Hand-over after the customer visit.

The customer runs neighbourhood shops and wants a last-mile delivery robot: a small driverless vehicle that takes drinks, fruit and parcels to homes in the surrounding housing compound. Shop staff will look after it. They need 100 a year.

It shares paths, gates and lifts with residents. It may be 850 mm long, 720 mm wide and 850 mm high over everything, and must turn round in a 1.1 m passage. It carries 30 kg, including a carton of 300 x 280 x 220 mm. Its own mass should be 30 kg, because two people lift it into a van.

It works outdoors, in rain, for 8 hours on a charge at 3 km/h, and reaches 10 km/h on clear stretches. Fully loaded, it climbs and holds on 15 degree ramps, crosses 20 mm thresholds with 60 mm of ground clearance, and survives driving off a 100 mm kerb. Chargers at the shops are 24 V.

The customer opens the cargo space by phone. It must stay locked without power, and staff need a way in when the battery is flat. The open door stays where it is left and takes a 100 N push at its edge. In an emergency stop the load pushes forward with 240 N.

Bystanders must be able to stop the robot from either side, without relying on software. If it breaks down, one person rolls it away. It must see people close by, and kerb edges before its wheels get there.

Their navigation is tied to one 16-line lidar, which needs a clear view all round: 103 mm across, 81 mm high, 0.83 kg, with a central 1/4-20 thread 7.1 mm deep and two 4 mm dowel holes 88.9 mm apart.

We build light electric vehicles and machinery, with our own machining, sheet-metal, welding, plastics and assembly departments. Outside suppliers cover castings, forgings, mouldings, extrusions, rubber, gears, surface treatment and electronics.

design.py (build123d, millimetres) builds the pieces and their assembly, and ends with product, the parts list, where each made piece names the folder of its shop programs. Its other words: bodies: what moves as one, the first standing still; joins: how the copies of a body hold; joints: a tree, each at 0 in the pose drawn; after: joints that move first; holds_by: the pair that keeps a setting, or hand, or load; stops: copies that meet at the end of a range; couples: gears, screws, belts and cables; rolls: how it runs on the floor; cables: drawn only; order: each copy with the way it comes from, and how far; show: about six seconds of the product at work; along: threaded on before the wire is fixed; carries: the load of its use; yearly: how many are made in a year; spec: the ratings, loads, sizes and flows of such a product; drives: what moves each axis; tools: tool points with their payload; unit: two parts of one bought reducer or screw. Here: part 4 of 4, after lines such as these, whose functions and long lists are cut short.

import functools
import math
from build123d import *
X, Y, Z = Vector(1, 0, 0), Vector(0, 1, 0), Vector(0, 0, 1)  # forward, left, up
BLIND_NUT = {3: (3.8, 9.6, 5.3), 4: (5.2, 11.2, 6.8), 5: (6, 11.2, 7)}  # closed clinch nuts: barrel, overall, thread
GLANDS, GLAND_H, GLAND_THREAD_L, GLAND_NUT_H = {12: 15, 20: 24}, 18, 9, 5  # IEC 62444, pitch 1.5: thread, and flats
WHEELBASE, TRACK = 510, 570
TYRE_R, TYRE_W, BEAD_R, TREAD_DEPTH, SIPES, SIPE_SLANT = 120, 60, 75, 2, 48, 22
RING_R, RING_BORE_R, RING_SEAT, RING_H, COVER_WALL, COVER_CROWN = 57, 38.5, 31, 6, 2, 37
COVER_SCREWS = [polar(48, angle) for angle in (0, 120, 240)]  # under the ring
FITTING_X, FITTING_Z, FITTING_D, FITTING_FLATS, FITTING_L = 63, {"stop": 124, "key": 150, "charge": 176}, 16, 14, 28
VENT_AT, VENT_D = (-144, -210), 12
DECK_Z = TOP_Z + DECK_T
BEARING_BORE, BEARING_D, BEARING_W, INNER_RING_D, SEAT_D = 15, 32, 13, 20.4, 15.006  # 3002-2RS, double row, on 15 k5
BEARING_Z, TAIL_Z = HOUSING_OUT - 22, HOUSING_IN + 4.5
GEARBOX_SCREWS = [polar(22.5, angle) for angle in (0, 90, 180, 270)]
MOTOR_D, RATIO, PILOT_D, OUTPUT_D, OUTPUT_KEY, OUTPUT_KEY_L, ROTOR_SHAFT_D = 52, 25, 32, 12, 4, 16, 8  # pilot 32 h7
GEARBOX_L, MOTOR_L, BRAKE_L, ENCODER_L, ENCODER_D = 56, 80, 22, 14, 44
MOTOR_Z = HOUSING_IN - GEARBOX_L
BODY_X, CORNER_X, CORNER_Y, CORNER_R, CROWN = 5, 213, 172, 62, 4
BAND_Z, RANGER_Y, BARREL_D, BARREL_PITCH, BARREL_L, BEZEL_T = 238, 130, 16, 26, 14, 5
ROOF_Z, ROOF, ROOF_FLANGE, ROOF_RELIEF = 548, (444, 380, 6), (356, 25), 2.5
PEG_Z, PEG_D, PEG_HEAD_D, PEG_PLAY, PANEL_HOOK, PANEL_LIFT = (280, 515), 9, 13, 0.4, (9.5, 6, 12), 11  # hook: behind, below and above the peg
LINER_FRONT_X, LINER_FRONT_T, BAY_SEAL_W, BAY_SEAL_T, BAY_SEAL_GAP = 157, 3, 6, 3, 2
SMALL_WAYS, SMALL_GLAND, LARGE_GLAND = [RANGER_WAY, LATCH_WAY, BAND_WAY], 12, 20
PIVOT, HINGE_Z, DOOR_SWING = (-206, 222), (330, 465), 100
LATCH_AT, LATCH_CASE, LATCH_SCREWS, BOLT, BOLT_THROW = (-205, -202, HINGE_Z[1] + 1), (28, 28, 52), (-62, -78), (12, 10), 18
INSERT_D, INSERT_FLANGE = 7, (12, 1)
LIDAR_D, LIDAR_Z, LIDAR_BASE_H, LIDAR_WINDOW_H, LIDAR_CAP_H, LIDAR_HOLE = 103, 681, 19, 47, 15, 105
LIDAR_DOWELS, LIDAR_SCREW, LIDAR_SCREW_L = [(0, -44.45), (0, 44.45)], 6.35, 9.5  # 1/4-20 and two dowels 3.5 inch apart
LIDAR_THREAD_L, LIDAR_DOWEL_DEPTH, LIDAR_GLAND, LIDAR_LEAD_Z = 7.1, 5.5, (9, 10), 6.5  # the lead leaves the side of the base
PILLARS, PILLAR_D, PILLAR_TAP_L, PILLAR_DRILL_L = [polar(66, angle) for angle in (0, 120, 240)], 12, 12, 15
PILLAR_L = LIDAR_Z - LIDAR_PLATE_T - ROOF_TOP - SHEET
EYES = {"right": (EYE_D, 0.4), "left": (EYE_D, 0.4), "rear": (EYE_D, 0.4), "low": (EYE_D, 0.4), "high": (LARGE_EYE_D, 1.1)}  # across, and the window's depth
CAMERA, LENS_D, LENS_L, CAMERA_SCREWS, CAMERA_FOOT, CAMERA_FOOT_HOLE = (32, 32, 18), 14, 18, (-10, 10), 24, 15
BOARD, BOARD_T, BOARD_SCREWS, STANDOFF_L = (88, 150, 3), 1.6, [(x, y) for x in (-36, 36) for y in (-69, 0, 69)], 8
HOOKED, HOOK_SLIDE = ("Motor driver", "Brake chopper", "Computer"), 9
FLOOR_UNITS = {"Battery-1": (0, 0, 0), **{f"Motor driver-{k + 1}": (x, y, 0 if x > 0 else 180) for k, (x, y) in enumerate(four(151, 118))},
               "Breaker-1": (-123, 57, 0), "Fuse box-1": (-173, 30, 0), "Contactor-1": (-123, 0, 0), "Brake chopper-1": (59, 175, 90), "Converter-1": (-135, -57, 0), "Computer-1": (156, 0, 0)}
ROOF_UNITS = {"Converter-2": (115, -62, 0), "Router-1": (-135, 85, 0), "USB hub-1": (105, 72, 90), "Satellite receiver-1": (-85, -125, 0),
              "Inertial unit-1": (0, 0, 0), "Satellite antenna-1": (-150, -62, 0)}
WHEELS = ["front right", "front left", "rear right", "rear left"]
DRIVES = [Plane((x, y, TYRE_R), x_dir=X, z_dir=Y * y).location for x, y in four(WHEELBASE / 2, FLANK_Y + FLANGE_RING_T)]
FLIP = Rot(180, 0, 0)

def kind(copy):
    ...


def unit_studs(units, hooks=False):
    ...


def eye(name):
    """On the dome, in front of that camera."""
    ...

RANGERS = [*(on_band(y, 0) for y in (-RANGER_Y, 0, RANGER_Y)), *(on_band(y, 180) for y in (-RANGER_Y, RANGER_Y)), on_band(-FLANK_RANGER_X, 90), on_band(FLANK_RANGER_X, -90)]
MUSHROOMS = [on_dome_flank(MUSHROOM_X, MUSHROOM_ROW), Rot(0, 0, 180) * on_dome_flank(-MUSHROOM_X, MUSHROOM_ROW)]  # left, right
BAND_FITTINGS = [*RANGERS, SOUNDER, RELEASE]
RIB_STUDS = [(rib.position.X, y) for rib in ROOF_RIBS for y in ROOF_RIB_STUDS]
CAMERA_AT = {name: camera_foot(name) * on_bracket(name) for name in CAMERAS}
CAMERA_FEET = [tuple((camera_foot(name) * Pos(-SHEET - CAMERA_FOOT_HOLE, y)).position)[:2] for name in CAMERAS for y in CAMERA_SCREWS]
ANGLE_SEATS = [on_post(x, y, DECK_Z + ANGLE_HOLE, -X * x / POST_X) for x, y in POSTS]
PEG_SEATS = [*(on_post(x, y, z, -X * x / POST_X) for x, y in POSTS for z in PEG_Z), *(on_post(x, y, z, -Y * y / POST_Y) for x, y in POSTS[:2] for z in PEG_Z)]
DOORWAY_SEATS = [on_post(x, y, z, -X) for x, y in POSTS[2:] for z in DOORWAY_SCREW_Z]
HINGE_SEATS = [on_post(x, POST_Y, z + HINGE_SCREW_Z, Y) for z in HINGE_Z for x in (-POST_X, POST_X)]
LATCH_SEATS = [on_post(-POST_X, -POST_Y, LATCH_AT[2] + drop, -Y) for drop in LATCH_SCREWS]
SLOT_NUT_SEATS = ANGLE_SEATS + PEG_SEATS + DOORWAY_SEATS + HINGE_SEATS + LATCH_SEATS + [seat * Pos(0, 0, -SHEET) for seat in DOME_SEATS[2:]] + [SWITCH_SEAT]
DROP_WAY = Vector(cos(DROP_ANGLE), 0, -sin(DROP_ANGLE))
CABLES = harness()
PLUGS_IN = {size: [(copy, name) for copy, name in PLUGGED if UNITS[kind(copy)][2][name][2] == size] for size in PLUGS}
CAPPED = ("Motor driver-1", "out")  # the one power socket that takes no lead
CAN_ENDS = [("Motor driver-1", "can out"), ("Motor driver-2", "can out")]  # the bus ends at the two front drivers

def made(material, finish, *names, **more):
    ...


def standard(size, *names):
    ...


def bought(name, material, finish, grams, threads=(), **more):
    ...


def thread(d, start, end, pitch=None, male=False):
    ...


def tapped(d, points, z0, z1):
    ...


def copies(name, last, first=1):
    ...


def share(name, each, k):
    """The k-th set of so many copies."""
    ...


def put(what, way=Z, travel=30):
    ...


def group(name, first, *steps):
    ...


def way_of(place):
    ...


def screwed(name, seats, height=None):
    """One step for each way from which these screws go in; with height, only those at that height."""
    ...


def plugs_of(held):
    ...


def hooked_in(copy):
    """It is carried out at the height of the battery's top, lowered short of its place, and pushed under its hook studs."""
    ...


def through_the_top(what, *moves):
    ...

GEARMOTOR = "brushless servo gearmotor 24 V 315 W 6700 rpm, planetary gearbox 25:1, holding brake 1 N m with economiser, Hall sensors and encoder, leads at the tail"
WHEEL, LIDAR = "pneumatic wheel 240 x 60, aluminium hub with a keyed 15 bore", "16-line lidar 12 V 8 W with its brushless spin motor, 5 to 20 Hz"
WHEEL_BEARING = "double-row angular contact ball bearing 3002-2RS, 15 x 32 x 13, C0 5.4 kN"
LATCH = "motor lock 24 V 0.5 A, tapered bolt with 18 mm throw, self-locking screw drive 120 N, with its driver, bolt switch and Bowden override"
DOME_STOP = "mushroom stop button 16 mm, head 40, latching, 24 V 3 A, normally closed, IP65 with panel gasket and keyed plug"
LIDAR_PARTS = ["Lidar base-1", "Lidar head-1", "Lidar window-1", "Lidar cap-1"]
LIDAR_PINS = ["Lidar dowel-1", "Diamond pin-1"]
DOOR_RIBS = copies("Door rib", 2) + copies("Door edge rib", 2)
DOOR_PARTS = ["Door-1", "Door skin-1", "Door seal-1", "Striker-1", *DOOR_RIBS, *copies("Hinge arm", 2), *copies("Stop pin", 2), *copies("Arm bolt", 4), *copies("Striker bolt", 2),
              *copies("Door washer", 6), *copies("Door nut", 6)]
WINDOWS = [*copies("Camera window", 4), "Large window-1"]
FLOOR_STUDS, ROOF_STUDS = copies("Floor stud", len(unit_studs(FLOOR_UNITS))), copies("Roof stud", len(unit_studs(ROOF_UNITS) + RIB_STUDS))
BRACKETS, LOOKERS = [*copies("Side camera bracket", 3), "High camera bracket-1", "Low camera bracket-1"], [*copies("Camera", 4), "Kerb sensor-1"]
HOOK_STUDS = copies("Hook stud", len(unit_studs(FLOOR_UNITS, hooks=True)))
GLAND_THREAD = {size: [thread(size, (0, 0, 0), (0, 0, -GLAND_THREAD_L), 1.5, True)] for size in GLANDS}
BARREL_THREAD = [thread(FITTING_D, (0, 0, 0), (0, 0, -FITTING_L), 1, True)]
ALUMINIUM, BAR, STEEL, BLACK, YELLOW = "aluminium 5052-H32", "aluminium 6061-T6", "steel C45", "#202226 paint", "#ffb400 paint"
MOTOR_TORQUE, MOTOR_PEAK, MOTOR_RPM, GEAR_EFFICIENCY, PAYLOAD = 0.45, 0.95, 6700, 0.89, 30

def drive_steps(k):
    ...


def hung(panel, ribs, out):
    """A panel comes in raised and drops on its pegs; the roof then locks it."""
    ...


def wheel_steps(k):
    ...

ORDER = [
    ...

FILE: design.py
    # the welded tub is machined and coated; a squeezer then reaches through each bore to clinch its nuts
    *[through_the_top(share("Flange nut", 4, k), (0, -math.copysign(90, drive.position.Y), 0), (-math.copysign(110, drive.position.X), 0, 0)) for k, drive in enumerate(DRIVES, 1)],
    put("Drop sensor-1", DROP_WAY), put(copies("Nose screw", 2), DROP_WAY, 12),
    put("Tail sensor-1", -X), put(copies("Tail screw", 2), -X, 12),
    put("Vent-1", -Z, 15), {"put": ["Vent nut-1"], "path": [[0, 0, 15], [0, 90, 0], [0, 0, 120]]},
    put(["Stop button-1", "Key switch-1", "Charge socket-1"], -Y, 35), {"put": copies("Panel nut", 3), "path": [[0, 80, 0], [0, 0, 110]]},
    *[step for k in (1, 2, 3, 4) for step in drive_steps(k)],
    *[hooked_in(copy) for copy in FLOOR_UNITS if kind(copy) in HOOKED], put([copy for copy in FLOOR_UNITS if kind(copy) not in HOOKED], Z, 130), put(copies("Floor nut", len(FLOOR_STUDS)), Z, 130),
    group("strap", "Battery strap-1", put(copies("Standoff", len(BOARD_SCREWS)), -Z, 12), put(copies("Battery pad", 2), -Z, 80), put("Control board-1"), put(copies("Board screw", len(BOARD_SCREWS)), Z, 10)),
    put("@strap", Z, 130), put(copies("Strap screw", 4), Z, 25), put([*plugs_of(FLOOR_UNITS), "Socket cap-1", *copies("CAN terminator", len(CAN_ENDS))], Z, 115),

    group("frame", "Deck-1", put(copies("Hatch nut", 10), -Z, 5), put(["Deck gland-1", "Ranger gland-1", *copies("Flank gland", 2)], Z, 12), put(["Large gland nut-1", *copies("Gland nut", 3)], -Z, 10),
          put(copies("Upright", 4)), put(copies("Foot washer", 4), -Z, 5), put(copies("Foot screw", 4), -Z, 15),
          *[put(f"Slot nut-{k}", Z, ROOF_Z + 10 - seat.position.Z) for k, seat in sorted(enumerate(SLOT_NUT_SEATS, 1), key=lambda nut: nut[1].position.Z)],
          put(copies("Corner bracket", 4)), *screwed("Corner screw", ANGLE_SEATS), *screwed("Peg", PEG_SEATS, PEG_Z[0]), *screwed("Peg screw", PEG_SEATS, PEG_Z[0])),
    put("@frame"), put(copies("Deck screw", 4) + copies("Through screw", 4), Z, 15),
    put("Door frame-1", -X), put("Blanking plug-1", X, 8), *screwed("Frame washer", DOORWAY_SEATS), *screwed("Frame screw", DOORWAY_SEATS),
    group("band", "Band-1", *[put(name, way_of(place), 35) for name, place in zip(copies("Ranger", len(RANGERS)) + ["Sounder-1", "Release lock-1"], BAND_FITTINGS)],
          *screwed("Bezel screw", [place * FLIP for place in BAND_FITTINGS])),
    put("@band", Z, 345), put(copies("Band screw", 6), Z, 12), put("Sill-1"), put("Band seal-1"),
    put(copies("Hinge rail", 2), Y), *screwed("Hinge washer", HINGE_SEATS), *screwed("Hinge screw", HINGE_SEATS), put(copies("Pivot bush", 2), Z, 10), put(copies("Friction washer", 2), Z, 15),
    put(["Latch case-1", "Latch bolt-1"], -Y), *screwed("Latch screw", LATCH_SEATS), put("Door switch-1", -X), put("Switch screw-1", -X, 12),
    *[group(f"arm {k}", f"Hinge arm-{k}", put(f"Stop pin-{k}", -Z, 14)) for k in (1, 2)],
    group("door", "Door-1", put(copies("Door rib", 2), X, 60), put("@arm 1", -Z, 10), put("@arm 2", -Z, 10), put("Striker-1", -Z, 10),
          put(copies("Arm bolt", 4) + copies("Striker bolt", 2), -Z, 22), put(copies("Door washer", 6), Z, 12), put(copies("Door nut", 6), Z, 12),
          put(copies("Door edge rib", 2), X, 60), put("Door skin-1", X), put("Door seal-1", X)),
    {"put": ["@door"], "path": [[0, 0, BOLT_THROW], [-60, 0, 0]]}, put(copies("Friction washer", 4, 3), Z, 8), put(copies("Disc springs", 2), Z, 8),
    put(copies("Pivot washer", 2), Z, 5), put(copies("Pivot screw", 2), Z, 28), put(copies("Pivot nut", 2), -Z, 10),
    group("liner", "Liner-1", put("Liner front-1", X), put(copies("Dome insert", 2), X, 8), put(copies("Liner hoop", 2), X, 360)), put("@liner", Z, 345),
    *screwed("Peg", PEG_SEATS, PEG_Z[1]), *screwed("Peg screw", PEG_SEATS, PEG_Z[1]),
    group("hatch", "Hatch-1", put("Hatch seal-1", -Z, 5)), put("@hatch", Z, 345), put(copies("Hatch screw", 10), Z, 12),
    *hung("Side panel-1", share("Side rib", 2, 1), -Y), *hung("Side panel-2", share("Side rib", 2, 2), Y), *hung("Front panel-1", copies("Front rib", 2), X),

    *[group(f"camera {k}", bracket, put(share("Bracket nut", 2, k), Z, 5), put(camera, way_of(place)), put(share("Camera screw", 2, k), -way_of(place), 10))
      for k, (bracket, camera, place) in enumerate(zip(BRACKETS, LOOKERS, CAMERA_AT.values()), 1)],
    group("lidar", "Lidar plate-1", put(LIDAR_PINS, Z, 12), put(LIDAR_PARTS), put("Lidar screw-1", -Z, 15)),
    group("roof", "Sensor plate-1", put(ROOF_STUDS, -Z, 15), put("Roof grommet-1", Z, 8), put("Bay seal-1", -Z), put(copies("Roof rib", 2)), put(copies("Rib nut", len(RIB_STUDS))),
          put(ROOF_UNITS), put(copies("Unit nut", len(unit_studs(ROOF_UNITS)))), put(plugs_of(ROOF_UNITS), Z, 65),
          *[put(f"@camera {k}") for k in (1, 2, 3, 4, 5)], put(copies("Bracket screw", len(CAMERA_FEET)), -Z, 10),
          put(copies("Lidar pillar", 3)), put(copies("Pillar screw", 3), -Z, 15), put("@lidar"), put(copies("Plate screw", 3), Z, 15)),
    put("@roof"), put(copies("Roof screw", 4), Z, 15),
    group("dome ring", "Dome ring-1", put(copies("Dome tab", 4), Z, 50), put("Dome gasket-1", -Z, 50)),
    group("dome", "Dome-1", *[put(window, way_of(eye(name)), 8) for window, name in zip(WINDOWS, EYES)], put("Lidar collar-1", -Z),
          *[step for k, place in enumerate(MUSHROOMS, 1) for step in (put([f"Dome stop-{k}", f"Stop gasket-{k}"], way_of(place), 35), put(f"Panel nut-{k + 3}", -way_of(place)))],
          put("@dome ring", -Z)),
    put("@dome", Z, 265),
    {**put(copies("Dome screw", 4), -X, 400), "aside": dict.fromkeys(DOOR_PARTS, [-600, 0, 0])},  # straight in, with the door open
    *[step for k in (1, 2, 3, 4) for step in wheel_steps(k)],
]

JOINS = [
    # TIG seams, ground flush outside
    *[[a, b, "weld"] for a, b in (("Cowl-1", "Floor-1"), ("Edge rail-1", "Right side-1"), ("Edge rail-2", "Left side-1"), ("Battery rail-1", "Floor-1"), ("Battery rail-2", "Floor-1"))],
    *[[side, sheet, "weld"] for side in ("Right side-1", "Left side-1") for sheet in ("Floor-1", "Cowl-1")],
    *[[f"Flange ring-{k}", "Right side-1" if k % 2 else "Left side-1", "weld"] for k in (1, 2, 3, 4)],
    *[[f"Knee-{k}", host, "weld"] for k, side, rail in ((1, "Left", 1), (2, "Left", 2), (3, "Right", 2), (4, "Right", 1)) for host in (f"{side} side-1", "Cowl-1", f"Battery rail-{rail}")],
    *[[f"Upright knee-{k}", host, "weld"] for k, side in ((1, "Left"), (2, "Left"), (3, "Right"), (4, "Right")) for host in (f"{side} side-1", "Cowl-1", "Floor-1")],
    # the floor's studs go in before the powder coat, which closes their flush heads
    # clinch nuts, studs and standoffs are held by the sheet that flows into their undercut, and the dome's inserts by their knurl; all are drawn at their holes' size
    *[[nut, "Right side-1" if k % 2 else "Left side-1", "press"] for k in (1, 2, 3, 4) for nut in share("Flange nut", 4, k)],
    *[[part, host, "press"] for host, parts in (("Floor-1", copies("Strap nut", 4) + FLOOR_STUDS + HOOK_STUDS), ("Cowl-1", copies("Deck nut", 8) + copies("Band nut", 6) + copies("Nose nut", 2) + copies("Tail nut", 2)), ("Deck-1", copies("Hatch nut", 10)),
                                                ("Sensor plate-1", ["Roof grommet-1", *ROOF_STUDS]), ("Door frame-1", ["Blanking plug-1"]), ("Battery strap-1", copies("Standoff", len(BOARD_SCREWS))),
                                                ("Lidar plate-1", LIDAR_PINS), ("Liner front-1", copies("Dome insert", 2))) for part in parts],
    *[[nut, bracket, "press"] for k, bracket in enumerate(BRACKETS, 1) for nut in share("Bracket nut", 2, k)],
    *[[f"Shaft seal-{k}", f"Bearing housing-{k}", "press"] for k in (1, 2, 3, 4)],
    *[[f"{ring}-{k}", f"Axle-{k}", "press"] for k in (1, 2, 3, 4) for ring in ("Inner ring", "Tail inner ring")],
    *[[clip, f"Bearing housing-{k}", "snap"] for k in (1, 2, 3, 4) for clip in share("Circlip", 2, k)],
    *[[f"Hub ring-{k}", f"Hub cover-{k}", "snap"] for k in (1, 2, 3, 4)],
    # the plugs are held by their sprung contacts and a latch
    *[[f"{name}-{k}", copy, "press"] for name, sockets in PLUGS_IN.items() for k, (copy, _) in enumerate(sockets, 1)], ["Socket cap-1", CAPPED[0], "press"],
    *[[f"CAN terminator-{k}", copy, "press"] for k, (copy, _) in enumerate(CAN_ENDS, 1)],
    ["Band seal-1", "Band-1", "clamp"],
    *[[f"Stop pin-{k}", f"Hinge arm-{k}", "press"] for k in (1, 2)],
    ["Deck-1", "Cowl-1", "glue"],  # bedded in polyurethane sealant, and screwed
    # methacrylate adhesive, in a fixture; foam and seals are self-adhesive
    *[[part, host, "glue"] for host, parts in (("Side panel-1", share("Side rib", 2, 1)), ("Side panel-2", share("Side rib", 2, 2)), ("Front panel-1", copies("Front rib", 2)),
                                               ("Door-1", DOOR_RIBS), ("Door skin-1", DOOR_RIBS + ["Door seal-1"]),
                                               ("Band-1", ["Sill-1"]), ("Liner-1", ["Liner front-1", *copies("Liner hoop", 2)]), ("Liner front-1", copies("Liner hoop", 2)),
                                               ("Dome-1", WINDOWS + ["Dome ring-1", "Lidar collar-1"]), ("Dome ring-1", ["Dome gasket-1", *copies("Dome tab", 4)]),
                                               ("Battery strap-1", copies("Battery pad", 2)), ("Sensor plate-1", ["Bay seal-1"]), ("Hatch-1", ["Hatch seal-1"])) for part in parts],
]

product = {
    "name": "Last-mile delivery robot",
    "yearly": 100,
    "pieces": {
        **made(ALUMINIUM, BLACK, "Floor", "Cowl", "Right side", "Left side", "Knee", "Upright knee", "Flange ring", "Door frame"),
        **made("aluminium 6063-T6", BLACK, "Edge rail", "Battery rail"),
        **made(ALUMINIUM, "aluminium", "Deck", "Hatch", "Battery strap", "Sensor plate", "Lidar plate", "Dome tab", "Hinge rail", "Side camera bracket", "High camera bracket", "Low camera bracket"),
        **made("aluminium 7075-T6", "aluminium", "Hinge arm"),
        **made(BAR, "black anodised aluminium", "Bearing housing"),
        **made(BAR, "aluminium", "Lidar pillar", threads=[thread(5, (0, 0, 0), (0, 0, PILLAR_TAP_L)), thread(5, (0, 0, PILLAR_L), (0, 0, PILLAR_L - PILLAR_TAP_L))]),
        **made("aluminium 6063-T6", "aluminium", "Upright", "Roof rib"),
        **made(STEEL, "zinc steel", "Axle"),
        **made("stainless steel 303", "stainless steel", "Seal sleeve", "Peg", "Pivot bush"),
        **made("stainless steel 304", "stainless steel", "Striker"),
        **made("ASA", YELLOW, "Side panel", "Front panel", "Door"),
        **made("ASA", "#1c1d20 plastic", "Band", "Sill", "Dome ring"),
        **made("PC-ABS", "#0c0e12 gloss paint", "Dome"),
        **made("ABS", "light grey plastic", "Side rib", "Front rib", "Door rib", "Door edge rib", "Door skin", "Liner", "Liner front", "Liner hoop"),
        **made("ASA", "#1c1d20 plastic", "Hub cover"),
        **made("PA12", "#ffc800 paint", "Hub ring"),
        **made("acrylic", "smoked clear", "Camera window", "Large window"),
        **made("foam", "black foam", "Battery pad", "Hatch seal", "Bay seal"),  # closed-cell EPDM sponge, 30 kPa
        **made("foam", "black foam", "Dome gasket"),  # semi-closed EPDM sponge, 5 kPa
        **made("rubber EPDM", "black rubber", "Lidar collar"),
        **made("FR4", "green", "Control board"),

        "Tyre": bought(WHEEL, "rubber NR", "#2b2c2e rubber", 560),
        "Rim": bought(WHEEL, "PA6-GF30", "black plastic", 280, tapped(4, COVER_SCREWS, RING_SEAT - COVER_WALL, RING_SEAT - 12)),
        "Wheel hub": bought(WHEEL, BAR, "aluminium", 37),
        "Gearbox case": bought(GEARMOTOR, STEEL, "steel", 300, tapped(4, GEARBOX_SCREWS, 0, -12)),
        "Gearbox output": bought(GEARMOTOR, STEEL, "steel", 230),
        "Motor stator": bought(GEARMOTOR, "electrical steel M270-35A", "black paint", 535),
        "Motor rotor": bought(GEARMOTOR, STEEL, "steel", 210),
        "Brake": bought(GEARMOTOR, "mild steel S235", "zinc steel", 150),
        "Brake disc": bought(GEARMOTOR, "phenolic laminate", "brown plastic", 12),
        "Encoder": bought(GEARMOTOR, "PBT-GF30", "black plastic", 20),
        "Encoder disc": bought(GEARMOTOR, "stainless steel 304", "stainless steel", 5),
        "Inner ring": bought(WHEEL_BEARING, "bearing steel 100Cr6", "steel", 13),
        "Outer ring": bought(WHEEL_BEARING, "bearing steel 100Cr6", "steel", 27),
        "Shaft seal": bought("shaft seal DIN 3760 A 20 x 32 x 7", "rubber NBR", "black rubber", 6),
        "Circlip": bought("circlip DIN 472 32 x 1.2", "spring steel", "blackened steel", 2.3, flexible=True),
        "Key": bought("parallel key DIN 6885 A 5 x 5 x 25", STEEL, "steel", 4.7),
        "Lidar base": bought(LIDAR, BAR, "aluminium", 300, [thread(LIDAR_SCREW, (0, 0, 0), (0, 0, LIDAR_THREAD_L), 1.27)]),
        "Lidar head": bought(LIDAR, BAR, "black paint", 350),
        "Lidar window": bought(LIDAR, "PC", "#0d4f8c gloss plastic", 40),
        "Lidar cap": bought(LIDAR, BAR, "aluminium", 140),
        "Lidar screw": bought("socket cap screw 1/4-20 UNC x 3/8", "stainless steel 304", "stainless steel", 5, [thread(LIDAR_SCREW, (0, 0, 0), (0, 0, -LIDAR_SCREW_L), 1.27, True)]),
        "Diamond pin": bought("shouldered diamond locating pin, head 4 f7 x 5.2 with lands 0.8, press-fit shank 3 m6 x 4", "stainless steel 420", "stainless steel", 0.6),
        "Latch case": bought(LATCH, "steel DC01", "zinc steel", 130),
        "Latch bolt": bought(LATCH, "stainless steel 430", "stainless steel", 35),
        "Release lock": bought("key cylinder with a 0.7 m Bowden release, IP65, M3 thread", "zinc", "#26282c paint", 75, tapped(3, [(0, 0)], 0, BEZEL_T - 1)),
        "Door switch": bought("inductive proximity switch 24 V 0.1 A, NPN open collector, normally open, range 4 mm, IP67", "PBT-GF30", "black plastic", 8),
        "Band seal": bought("push-on edge seal for 3 mm panels with a 6 mm bulb, closed-cell EPDM sponge, 30 N/m at 1.6 mm, 1.45 m", "foam", "black foam", 40),
        "Door seal": bought("self-adhesive hollow D seal 8 x 6, closed-cell EPDM sponge, 40 N/m at 2 mm, joined to a ring", "foam", "black foam", 14),
        "Friction washer": bought("thrust washer 7 x 13 x 1", "phosphor bronze", "phosphor bronze", 0.8),
        "Disc springs": bought("four disc springs DIN 2093 A 14 x 7.2 x 0.8 in series", "stainless spring steel 301", "stainless steel", 2.9, flexible=True),
        "Dome insert": bought("flanged, knurled press-in insert M5 for 3 mm plastic", "brass C360", "brass", 1.3, [thread(5, (0, 0, 0), (0, 0, -LINER_FRONT_T - INSERT_FLANGE[1]))]),
        "Dome stop": bought(DOME_STOP, "PA6-GF30", "#c81e1e plastic", 25, BARREL_THREAD),
        "Stop gasket": bought(DOME_STOP, "rubber EPDM", "yellow rubber", 1.1),
        "Camera": bought("USB camera 5 V 1 W, M12 lens", BAR, "black paint", 30, tapped(3, [(x, 0) for x in CAMERA_SCREWS], 0, 6)),
        "Kerb sensor": bought("time-of-flight range sensor 5 V 1 W, 8 x 8 zones in a 45 degree field, USB", BAR, "black paint", 30, tapped(3, [(x, 0) for x in CAMERA_SCREWS], 0, 6)),
        "Drop sensor": bought("time-of-flight ground sensor 5 V 1 W, three heads, field 120 x 60 degrees, USB, IP67 with panel gasket", "PC", "#6b7076 plastic", 22),
        "Tail sensor": bought("time-of-flight ground sensor 5 V 1 W, three heads, field 120 x 60 degrees, USB, IP67 with flat panel gasket", "PC", "#6b7076 plastic", 22),
        "Ranger": bought("ultrasonic ranger 5 V 0.1 W, RS-485, IP67, M3 brass insert", "ABS", "#26282c plastic", 18, tapped(3, [(0, 0)], 0, BEZEL_T - 1)),
        "Sounder": bought("alarm sounder 24 V 2 W, IP65, M3 brass insert", "ABS", "#26282c plastic", 30, tapped(3, [(0, 0)], 0, BEZEL_T - 1)),
        "Stop button": bought("latching stop button 16 mm, 24 V 3 A, normally closed, IP67 with panel gasket", "stainless steel 304", "stainless steel", 22, BARREL_THREAD),
        "Key switch": bought("key switch 16 mm, off - run - push, two poles, one a break-before-make changeover, 24 V 3 A, IP65 with panel gasket", "zinc", "chrome", 25, BARREL_THREAD),
        "Charge socket": bought("charging socket 16 mm, 3 poles, 30 V 7 A, IP67 unmated, with panel gasket", "PA6-GF30", "black plastic", 12, BARREL_THREAD),
        "Panel nut": bought("panel nut M16 x 1", "brass C360", "nickel", 3, [thread(FITTING_D, (0, 0, 0), (0, 0, 3), 1)]),
        "Vent": bought("pressure vent M12 x 1.5, IP67", "stainless steel 304", "stainless steel", 14, [thread(VENT_D, (0, 0, 0), (0, 0, -10), 1.5, True)]),
        "Vent nut": bought("gland nut M12 x 1.5", "brass C360", "nickel", 3, [thread(VENT_D, (0, 0, 0), (0, 0, GLAND_NUT_H), 1.5)]),
        "Battery": bought("lithium-ion battery 25.9 V 29 Ah 750 Wh, 70 A out and 15 A back, with protection board, thermistor, key input and a fused, one-way charge input", "ABS V0", "blue plastic", 3900),
        "Motor driver": bought("brushless servo driver 24 V, 15 A rated, 35 A peak, CAN, isolated safe-torque-off input", BAR, "black anodised aluminium", 150),
        "Breaker": bought("circuit breaker 32 V 70 A", "PBT-GF30 V0", "black plastic", 90),
        "Fuse box": bought("blade fuse box 32 V, 4 ways: 60, 5, 5 and 3 A", "PBT-GF30 V0", "black plastic", 120),
        "Contactor": bought("contactor 24 V coil 4 W, 80 A, with precharge stage and mirror contact", "PBT-GF30 V0", "grey plastic", 160),
        "Brake chopper": bought("brake chopper, clamps at 30 V, 20 A, with its 1.5 ohm resistor and thermal switch", BAR, "black anodised aluminium", 150),
        "Converter": bought("DC converter 24 V to 12 V 5 A", "aluminium A380", "aluminium", 110),
        "Computer": bought("fanless computer with graphics processor 12 V 25 W, Ethernet, USB and CAN", BAR, "dark grey paint", 650),
        "Router": bought("4G and Wi-Fi router 12 V 5 W, with a powered lidar port", BAR, "dark grey paint", 150),
        "USB hub": bought("powered USB hub 12 V, 7 ports", BAR, "black paint", 70),
        "Satellite receiver": bought("RTK satellite receiver 5 V 1 W", BAR, "blue paint", 60),
        "Satellite antenna": bought("active satellite antenna 5 V", "ASA", "white plastic", 80),
        "Inertial unit": bought("inertial unit 5 V 0.5 W", BAR, "orange paint", 50),
        "Power plug": bought("keyed power plug 60 A, 120 A peak", "PA6", "yellow plastic", 7),
        "Socket cap": bought("blanking cap for the power socket", "PA6", "yellow plastic", 2),
        "Motor plug": bought("keyed three-pole motor plug 35 A", "PA6", "orange plastic", 7),
        "Encoder plug": bought("keyed encoder plug, 10 poles, 1 A", "PA6", "grey plastic", 1),
        "CAN plug": bought("keyed CAN plug, 5 poles, 3 A", "PA6", "green plastic", 1),
        "CAN terminator": bought("keyed CAN terminating plug, 5 poles, 120 ohm 0.25 W between CAN high and low, the other poles blind", "PA6", "green plastic", 1),
        "Data plug": bought("keyed data plug, USB or Ethernet", "PA6", "blue plastic", 1),
        "Signal plug": bought("keyed signal plug 5 A", "PA6", "white plastic", 1),
        "Feed plug": bought("keyed plug for 24 V, 10 A", "PA6", "red plastic", 1.5),
        "Low-volt plug": bought("keyed plug for 12 V, 5 A", "PA6", "black plastic", 1),
        "Hook stud": bought("self-clinching keyhole stud, neck 4 x 3.1, head 7", "stainless steel 303", "stainless steel", 1.2),
        "Slot nut": bought("sprung slot nut M5, slot 6", "mild steel S235", "zinc steel", 2.2, [thread(5, (0, 0, -0.4), (0, 0, -4.9))]),
        "Corner bracket": bought("corner bracket 28 x 28 for 20 profile", "aluminium A380", "aluminium", 12),
        "Deck gland": bought("split cable gland M20 x 1.5 with gasket, IP67, for four 4 mm cables with their plugs", "PA6", "black plastic", 10, GLAND_THREAD[LARGE_GLAND]),
        # the thin leads are threaded before their contacts go into the plugs
        "Ranger gland": bought("cable gland M12 x 1.5 with gasket, IP68, for one 3 mm cable", "PA6", "black plastic", 3.5, GLAND_THREAD[SMALL_GLAND]),
        "Flank gland": bought("cable gland M12 x 1.5 with gasket, IP68, for two 3 mm cables", "PA6", "black plastic", 3.5, GLAND_THREAD[SMALL_GLAND]),
        **{name: bought(f"nylon gland nut M{size} x 1.5", "PA6", "black plastic", grams, [thread(size, (0, 0, 0), (0, 0, GLAND_NUT_H), 1.5)])
           for name, size, grams in (("Gland nut", SMALL_GLAND, 0.5), ("Large gland nut", LARGE_GLAND, 1.1))},
        "Roof grommet": bought("slit grommet 18 x 2 for four 4 mm cables", "rubber EPDM", "black rubber", 2),
        "Blanking plug": bought("blind grommet 18 x 2", "rubber EPDM", "black rubber", 2),
        **{name: bought(f"blind self-clinching nut M{d}", "stainless steel 303", "stainless steel", grams, [thread(d, (0, 0, -0.9), (0, 0, BLIND_NUT[d][2] - 0.9))])
           for name, d, grams in (("Flange nut", 5, 1.8), ("Deck nut", 5, 1.8), ("Band nut", 4, 1.5), ("Hatch nut", 4, 1.5), ("Nose nut", 3, 0.8), ("Tail nut", 3, 0.8))},

        **{name: bought(f"bonded seal M{d}, stainless ring with NBR lip", "stainless steel 304", "stainless steel", 0.2) for name, d in (("Gearbox washer", 4), ("Foot washer", 5))},
        # screws without a locknut are set with thread locker, which also seals the strap screws' threads
        **standard("BEARING 6804", "Tail inner ring", "Tail outer ring"),
        **standard("ORING 53x2", "O-ring"),
        **standard("CLINCH M5", "Strap nut"),
        **standard("CLINCH M3", "Bracket nut"),
        **standard("STANDOFF M3x8", "Standoff"),
        **standard("STUD M4x12", "Floor stud", "Roof stud"),
        **standard("ISO4762 M4x55", "Gearbox screw"),
        **standard("ISO4762 M5x20", "Flange screw"),
        **standard("ISO7380 M3x6", "Board screw", "Bezel screw", "Bracket screw", "Camera screw"),
        **standard("ISO7380 M3x8", "Nose screw", "Tail screw"),
        **standard("ISO7380 M4x10", "Cover screw", "Band screw", "Hatch screw"),
        **standard("ISO7380 M4x16", "Striker bolt"),
        **standard("ISO7380 M4x20", "Arm bolt"),
        **standard("ISO7380 M5x8", "Frame screw", "Corner screw", "Latch screw", "Dome screw"),
        **standard("ISO7380 M5x10", "Deck screw", "Hinge screw", "Switch screw"),
        **standard("ISO7380 M5x12", "Foot screw", "Through screw", "Roof screw", "Pillar screw", "Plate screw", "Peg screw"),
        **standard("ISO7380 M5x25", "Pivot screw"),
        **standard("ISO7380 M5x20", "Strap screw"),  # the strap screws' tips stand out under the floor
        **standard("ISO4026 M4x5", "Set screw"),
        **standard("ISO10511 M4", "Door nut", "Floor nut", "Unit nut", "Rib nut"),
        **standard("ISO7040 M5", "Pivot nut"),
        **standard("ISO7040 M12", "Wheel nut"),
        **standard("ISO7089 M4", "Door washer"),
        **standard("ISO7089 M5", "Frame washer", "Hinge washer", "Pivot washer"),
        **standard("ISO7089 M12", "Wheel washer"),
        **standard("ISO2338 6x12", "Stop pin"),
        **standard("ISO2338 4x8", "Lidar dowel"),
    },
    "bodies": {
        "chassis": ["Floor-1"],
        **{f"{wheel} wheel": [*(f"{name}-{k}" for name in ("Tyre", "Rim", "Wheel hub", "Hub cover", "Hub ring", "Wheel washer", "Wheel nut", "Axle", "Key", "Seal sleeve", "Inner ring", "Tail inner ring", "Gearbox output", "Set screw")),
                              *share("Cover screw", 3, k)] for k, wheel in enumerate(WHEELS, 1)},
        **{f"{wheel} rotor": [f"{name}-{k}" for name in ("Motor rotor", "Brake disc", "Encoder disc")] for k, wheel in enumerate(WHEELS, 1)},
        "door": DOOR_PARTS,
        "bolt": ["Latch bolt-1"],
        "lidar head": ["Lidar head-1"],
    },
    "joins": JOINS,
    "joints": [
        *[{"name": f"{wheel} {part}", "type": "hinge", "on": "chassis", "moves": f"{wheel} {part}", "at": (drive * Pos(0, 0, z)).position, "axis": Y}
          for part, z in (("wheel", BEARING_Z + BEARING_W / 2), ("rotor", MOTOR_Z - MOTOR_L / 2)) for wheel, drive in zip(WHEELS, DRIVES)],
        {"name": "latch", "type": "slide", "on": "chassis", "moves": "bolt", "at": Vector(LATCH_AT) + X * BODY_X, "axis": -Z, "range": [0, BOLT_THROW], "holds_by": ["Latch bolt-1", "Latch case-1"]},
        {"name": "door", "type": "hinge", "on": "chassis", "moves": "door", "at": [PIVOT[0] + BODY_X, PIVOT[1], HINGE_Z[0]], "axis": -Z, "range": [0, DOOR_SWING], "after": {"latch": BOLT_THROW},
         "holds_by": ["Friction washer-1", "Hinge arm-1"]},
        {"name": "lidar", "type": "hinge", "on": "chassis", "moves": "lidar head", "at": [0, 0, LIDAR_Z + LIDAR_BASE_H], "axis": Z},
    ],
    "stops": [{"joint": "door", "at": DOOR_SWING, "between": ["Stop pin-1", "Hinge rail-1"]},
              *[{"joint": "latch", "at": at, "between": ["Latch bolt-1", "Latch case-1"]} for at in (0, BOLT_THROW)]],
    "couples": [{"follows": f"{wheel} rotor", "drive": f"{wheel} wheel", "ratio": RATIO, "between": [f"Motor rotor-{k}", f"Gearbox output-{k}"], "unit": True} for k, wheel in enumerate(WHEELS, 1)],
    "drives": [
        *[{"joint": f"{wheel} wheel", "by": [f"Motor stator-{k}", f"Motor rotor-{k}"], "rated": round(MOTOR_TORQUE * RATIO * GEAR_EFFICIENCY, 1),
           "peak": round(MOTOR_PEAK * RATIO * GEAR_EFFICIENCY, 1), "speed": 6 * MOTOR_RPM / RATIO, "brake": True} for k, wheel in enumerate(WHEELS, 1)],
        {"joint": "latch", "by": ["Latch case-1", "Latch bolt-1"], "rated": 60, "peak": 120, "speed": 16},
        {"joint": "lidar", "by": ["Lidar base-1", "Lidar head-1"], "rated": 0.02, "peak": 0.05, "speed": 7200},
    ],
    "rolls": {"along": X, "wheels": [[f"{wheel} wheel", f"Tyre-{k}"] for k, wheel in enumerate(WHEELS, 1)]},
    "tools": [{"on": "Hatch-1", "at": [0, 0, DECK_Z + 100], "payload_kg": PAYLOAD}],
    "carries": [{"on": ["Hatch-1"], "newtons": 10 * PAYLOAD}],
    # Rails
    #   Battery, 25.9 V, 70 A breaker; the key switch turns its protection board on, and the flank socket charges it at 7 A.
    #   Drives, 24 V, 60 A (each driver draws 15 A at most), 60 A slow fuse: 10 mm2 to the contactor, then 6 mm2 to each side's rear driver and on to its front driver.
    #     The contactor precharges the drivers before it closes, and its mirror contact tells the board if it has welded.
    #     The chopper on the drivers' side holds the rail at 30 V when the pack is full or cut off: 600 W for a stop, 60 W downhill at service speed.
    #   Brakes, 24 V 1.6 A, from the board's relay K1, never from the drives' rail.
    #   Computer, 12 V 3 A, from the floor converter (5 A fuse).  Roof, 12 V 2 A, from the roof converter (3 A fuse): router, lidar, USB hub.
    #   Control board, 24 V 2.6 A with the brakes (5 A fuse), with its own 5 V and 3.3 V.
    # Loads
    #   Each motor (14.5 A, 31 A peak) and encoder with the Hall sensors: its own driver, by the orange and the grey lead.
    #   Each brake (0.4 A to open, 2.5 W to stay open): the board, by the black lead.
    #   Drivers and computer: CAN from the control board; the drivers' CAN leads also carry their safe-torque-off pair.
    #     The bus runs from one front driver past the board to the other, with a 120 ohm plug at each end; the computer is on a short stub.
    #   Latch (0.5 A for half a second) and sounder: the board's switches; bolt switch and door switch (24 V): two of its inputs, and it drives off only with both closed.
    #   Rangers: 5 V and RS-485 from the board, one lead to the front and on to the left flank, one to the rear and on to the right, looped from one to the next; a TVS array guards the pair at each socket.
    #   Stop chain: 24 V, flank button, both dome buttons, then the key's changeover pole. The brakes' current comes from behind all three buttons, so any closes them
    #     at every position of the key, and with K1 welded.
    #   Key at "run": the chain feeds the contactor's coil, the safe-torque-off inputs and K1's coil, which return through the watchdog's switch.
    #     A button or the watchdog takes the drives' torque and power and closes the brakes, without software.
    #   Key at "push": the chain leaves those three dead and feeds the brakes, which stay open: for level ground only, until the trolley's held switch is in their circuit. A flat pack needs 24 V at the charging socket for it.
    #   The controller reads the chain before and behind the key, and the brakes' rail. It sounds while the key is at "push", and doesn't arm if that rail is live with K1 off.
    #   Cameras, kerb sensor, inertial unit and satellite receiver: the USB hub; the antenna: the receiver; the lidar: the router; hub, router and both drop sensors: the computer.
    #   About 92 W in service, so 8.2 hours on a charge.  Each cable of several cores is drawn as one
    "cables": CABLES,
    "order": ORDER,
    "show": [{"move": {"roll": 700, "lidar": 1080}, "seconds": 2}, {"move": {"latch": BOLT_THROW}, "seconds": 1.2}, {"move": {"door": DOOR_SWING}, "seconds": 1.2},
             {"move": {"door": 0}, "seconds": 1.2}, {"move": {"latch": 0}, "seconds": 1.2}, {"move": {"roll": 0, "lidar": 2160}, "seconds": 1.8}],
    "spec": {"size": [WHEELBASE + 2 * TYRE_R, TRACK + 2 * COVER_CROWN, LIDAR_Z + LIDAR_BASE_H + LIDAR_WINDOW_H + LIDAR_CAP_H], "grams": 30000, "volts": 24, "run_hours": 8,
             "loads": [{"joint": "door", "newtons": 100}, {"on": "Liner front-1", "newtons": 8 * PAYLOAD, "way": X}]},
}
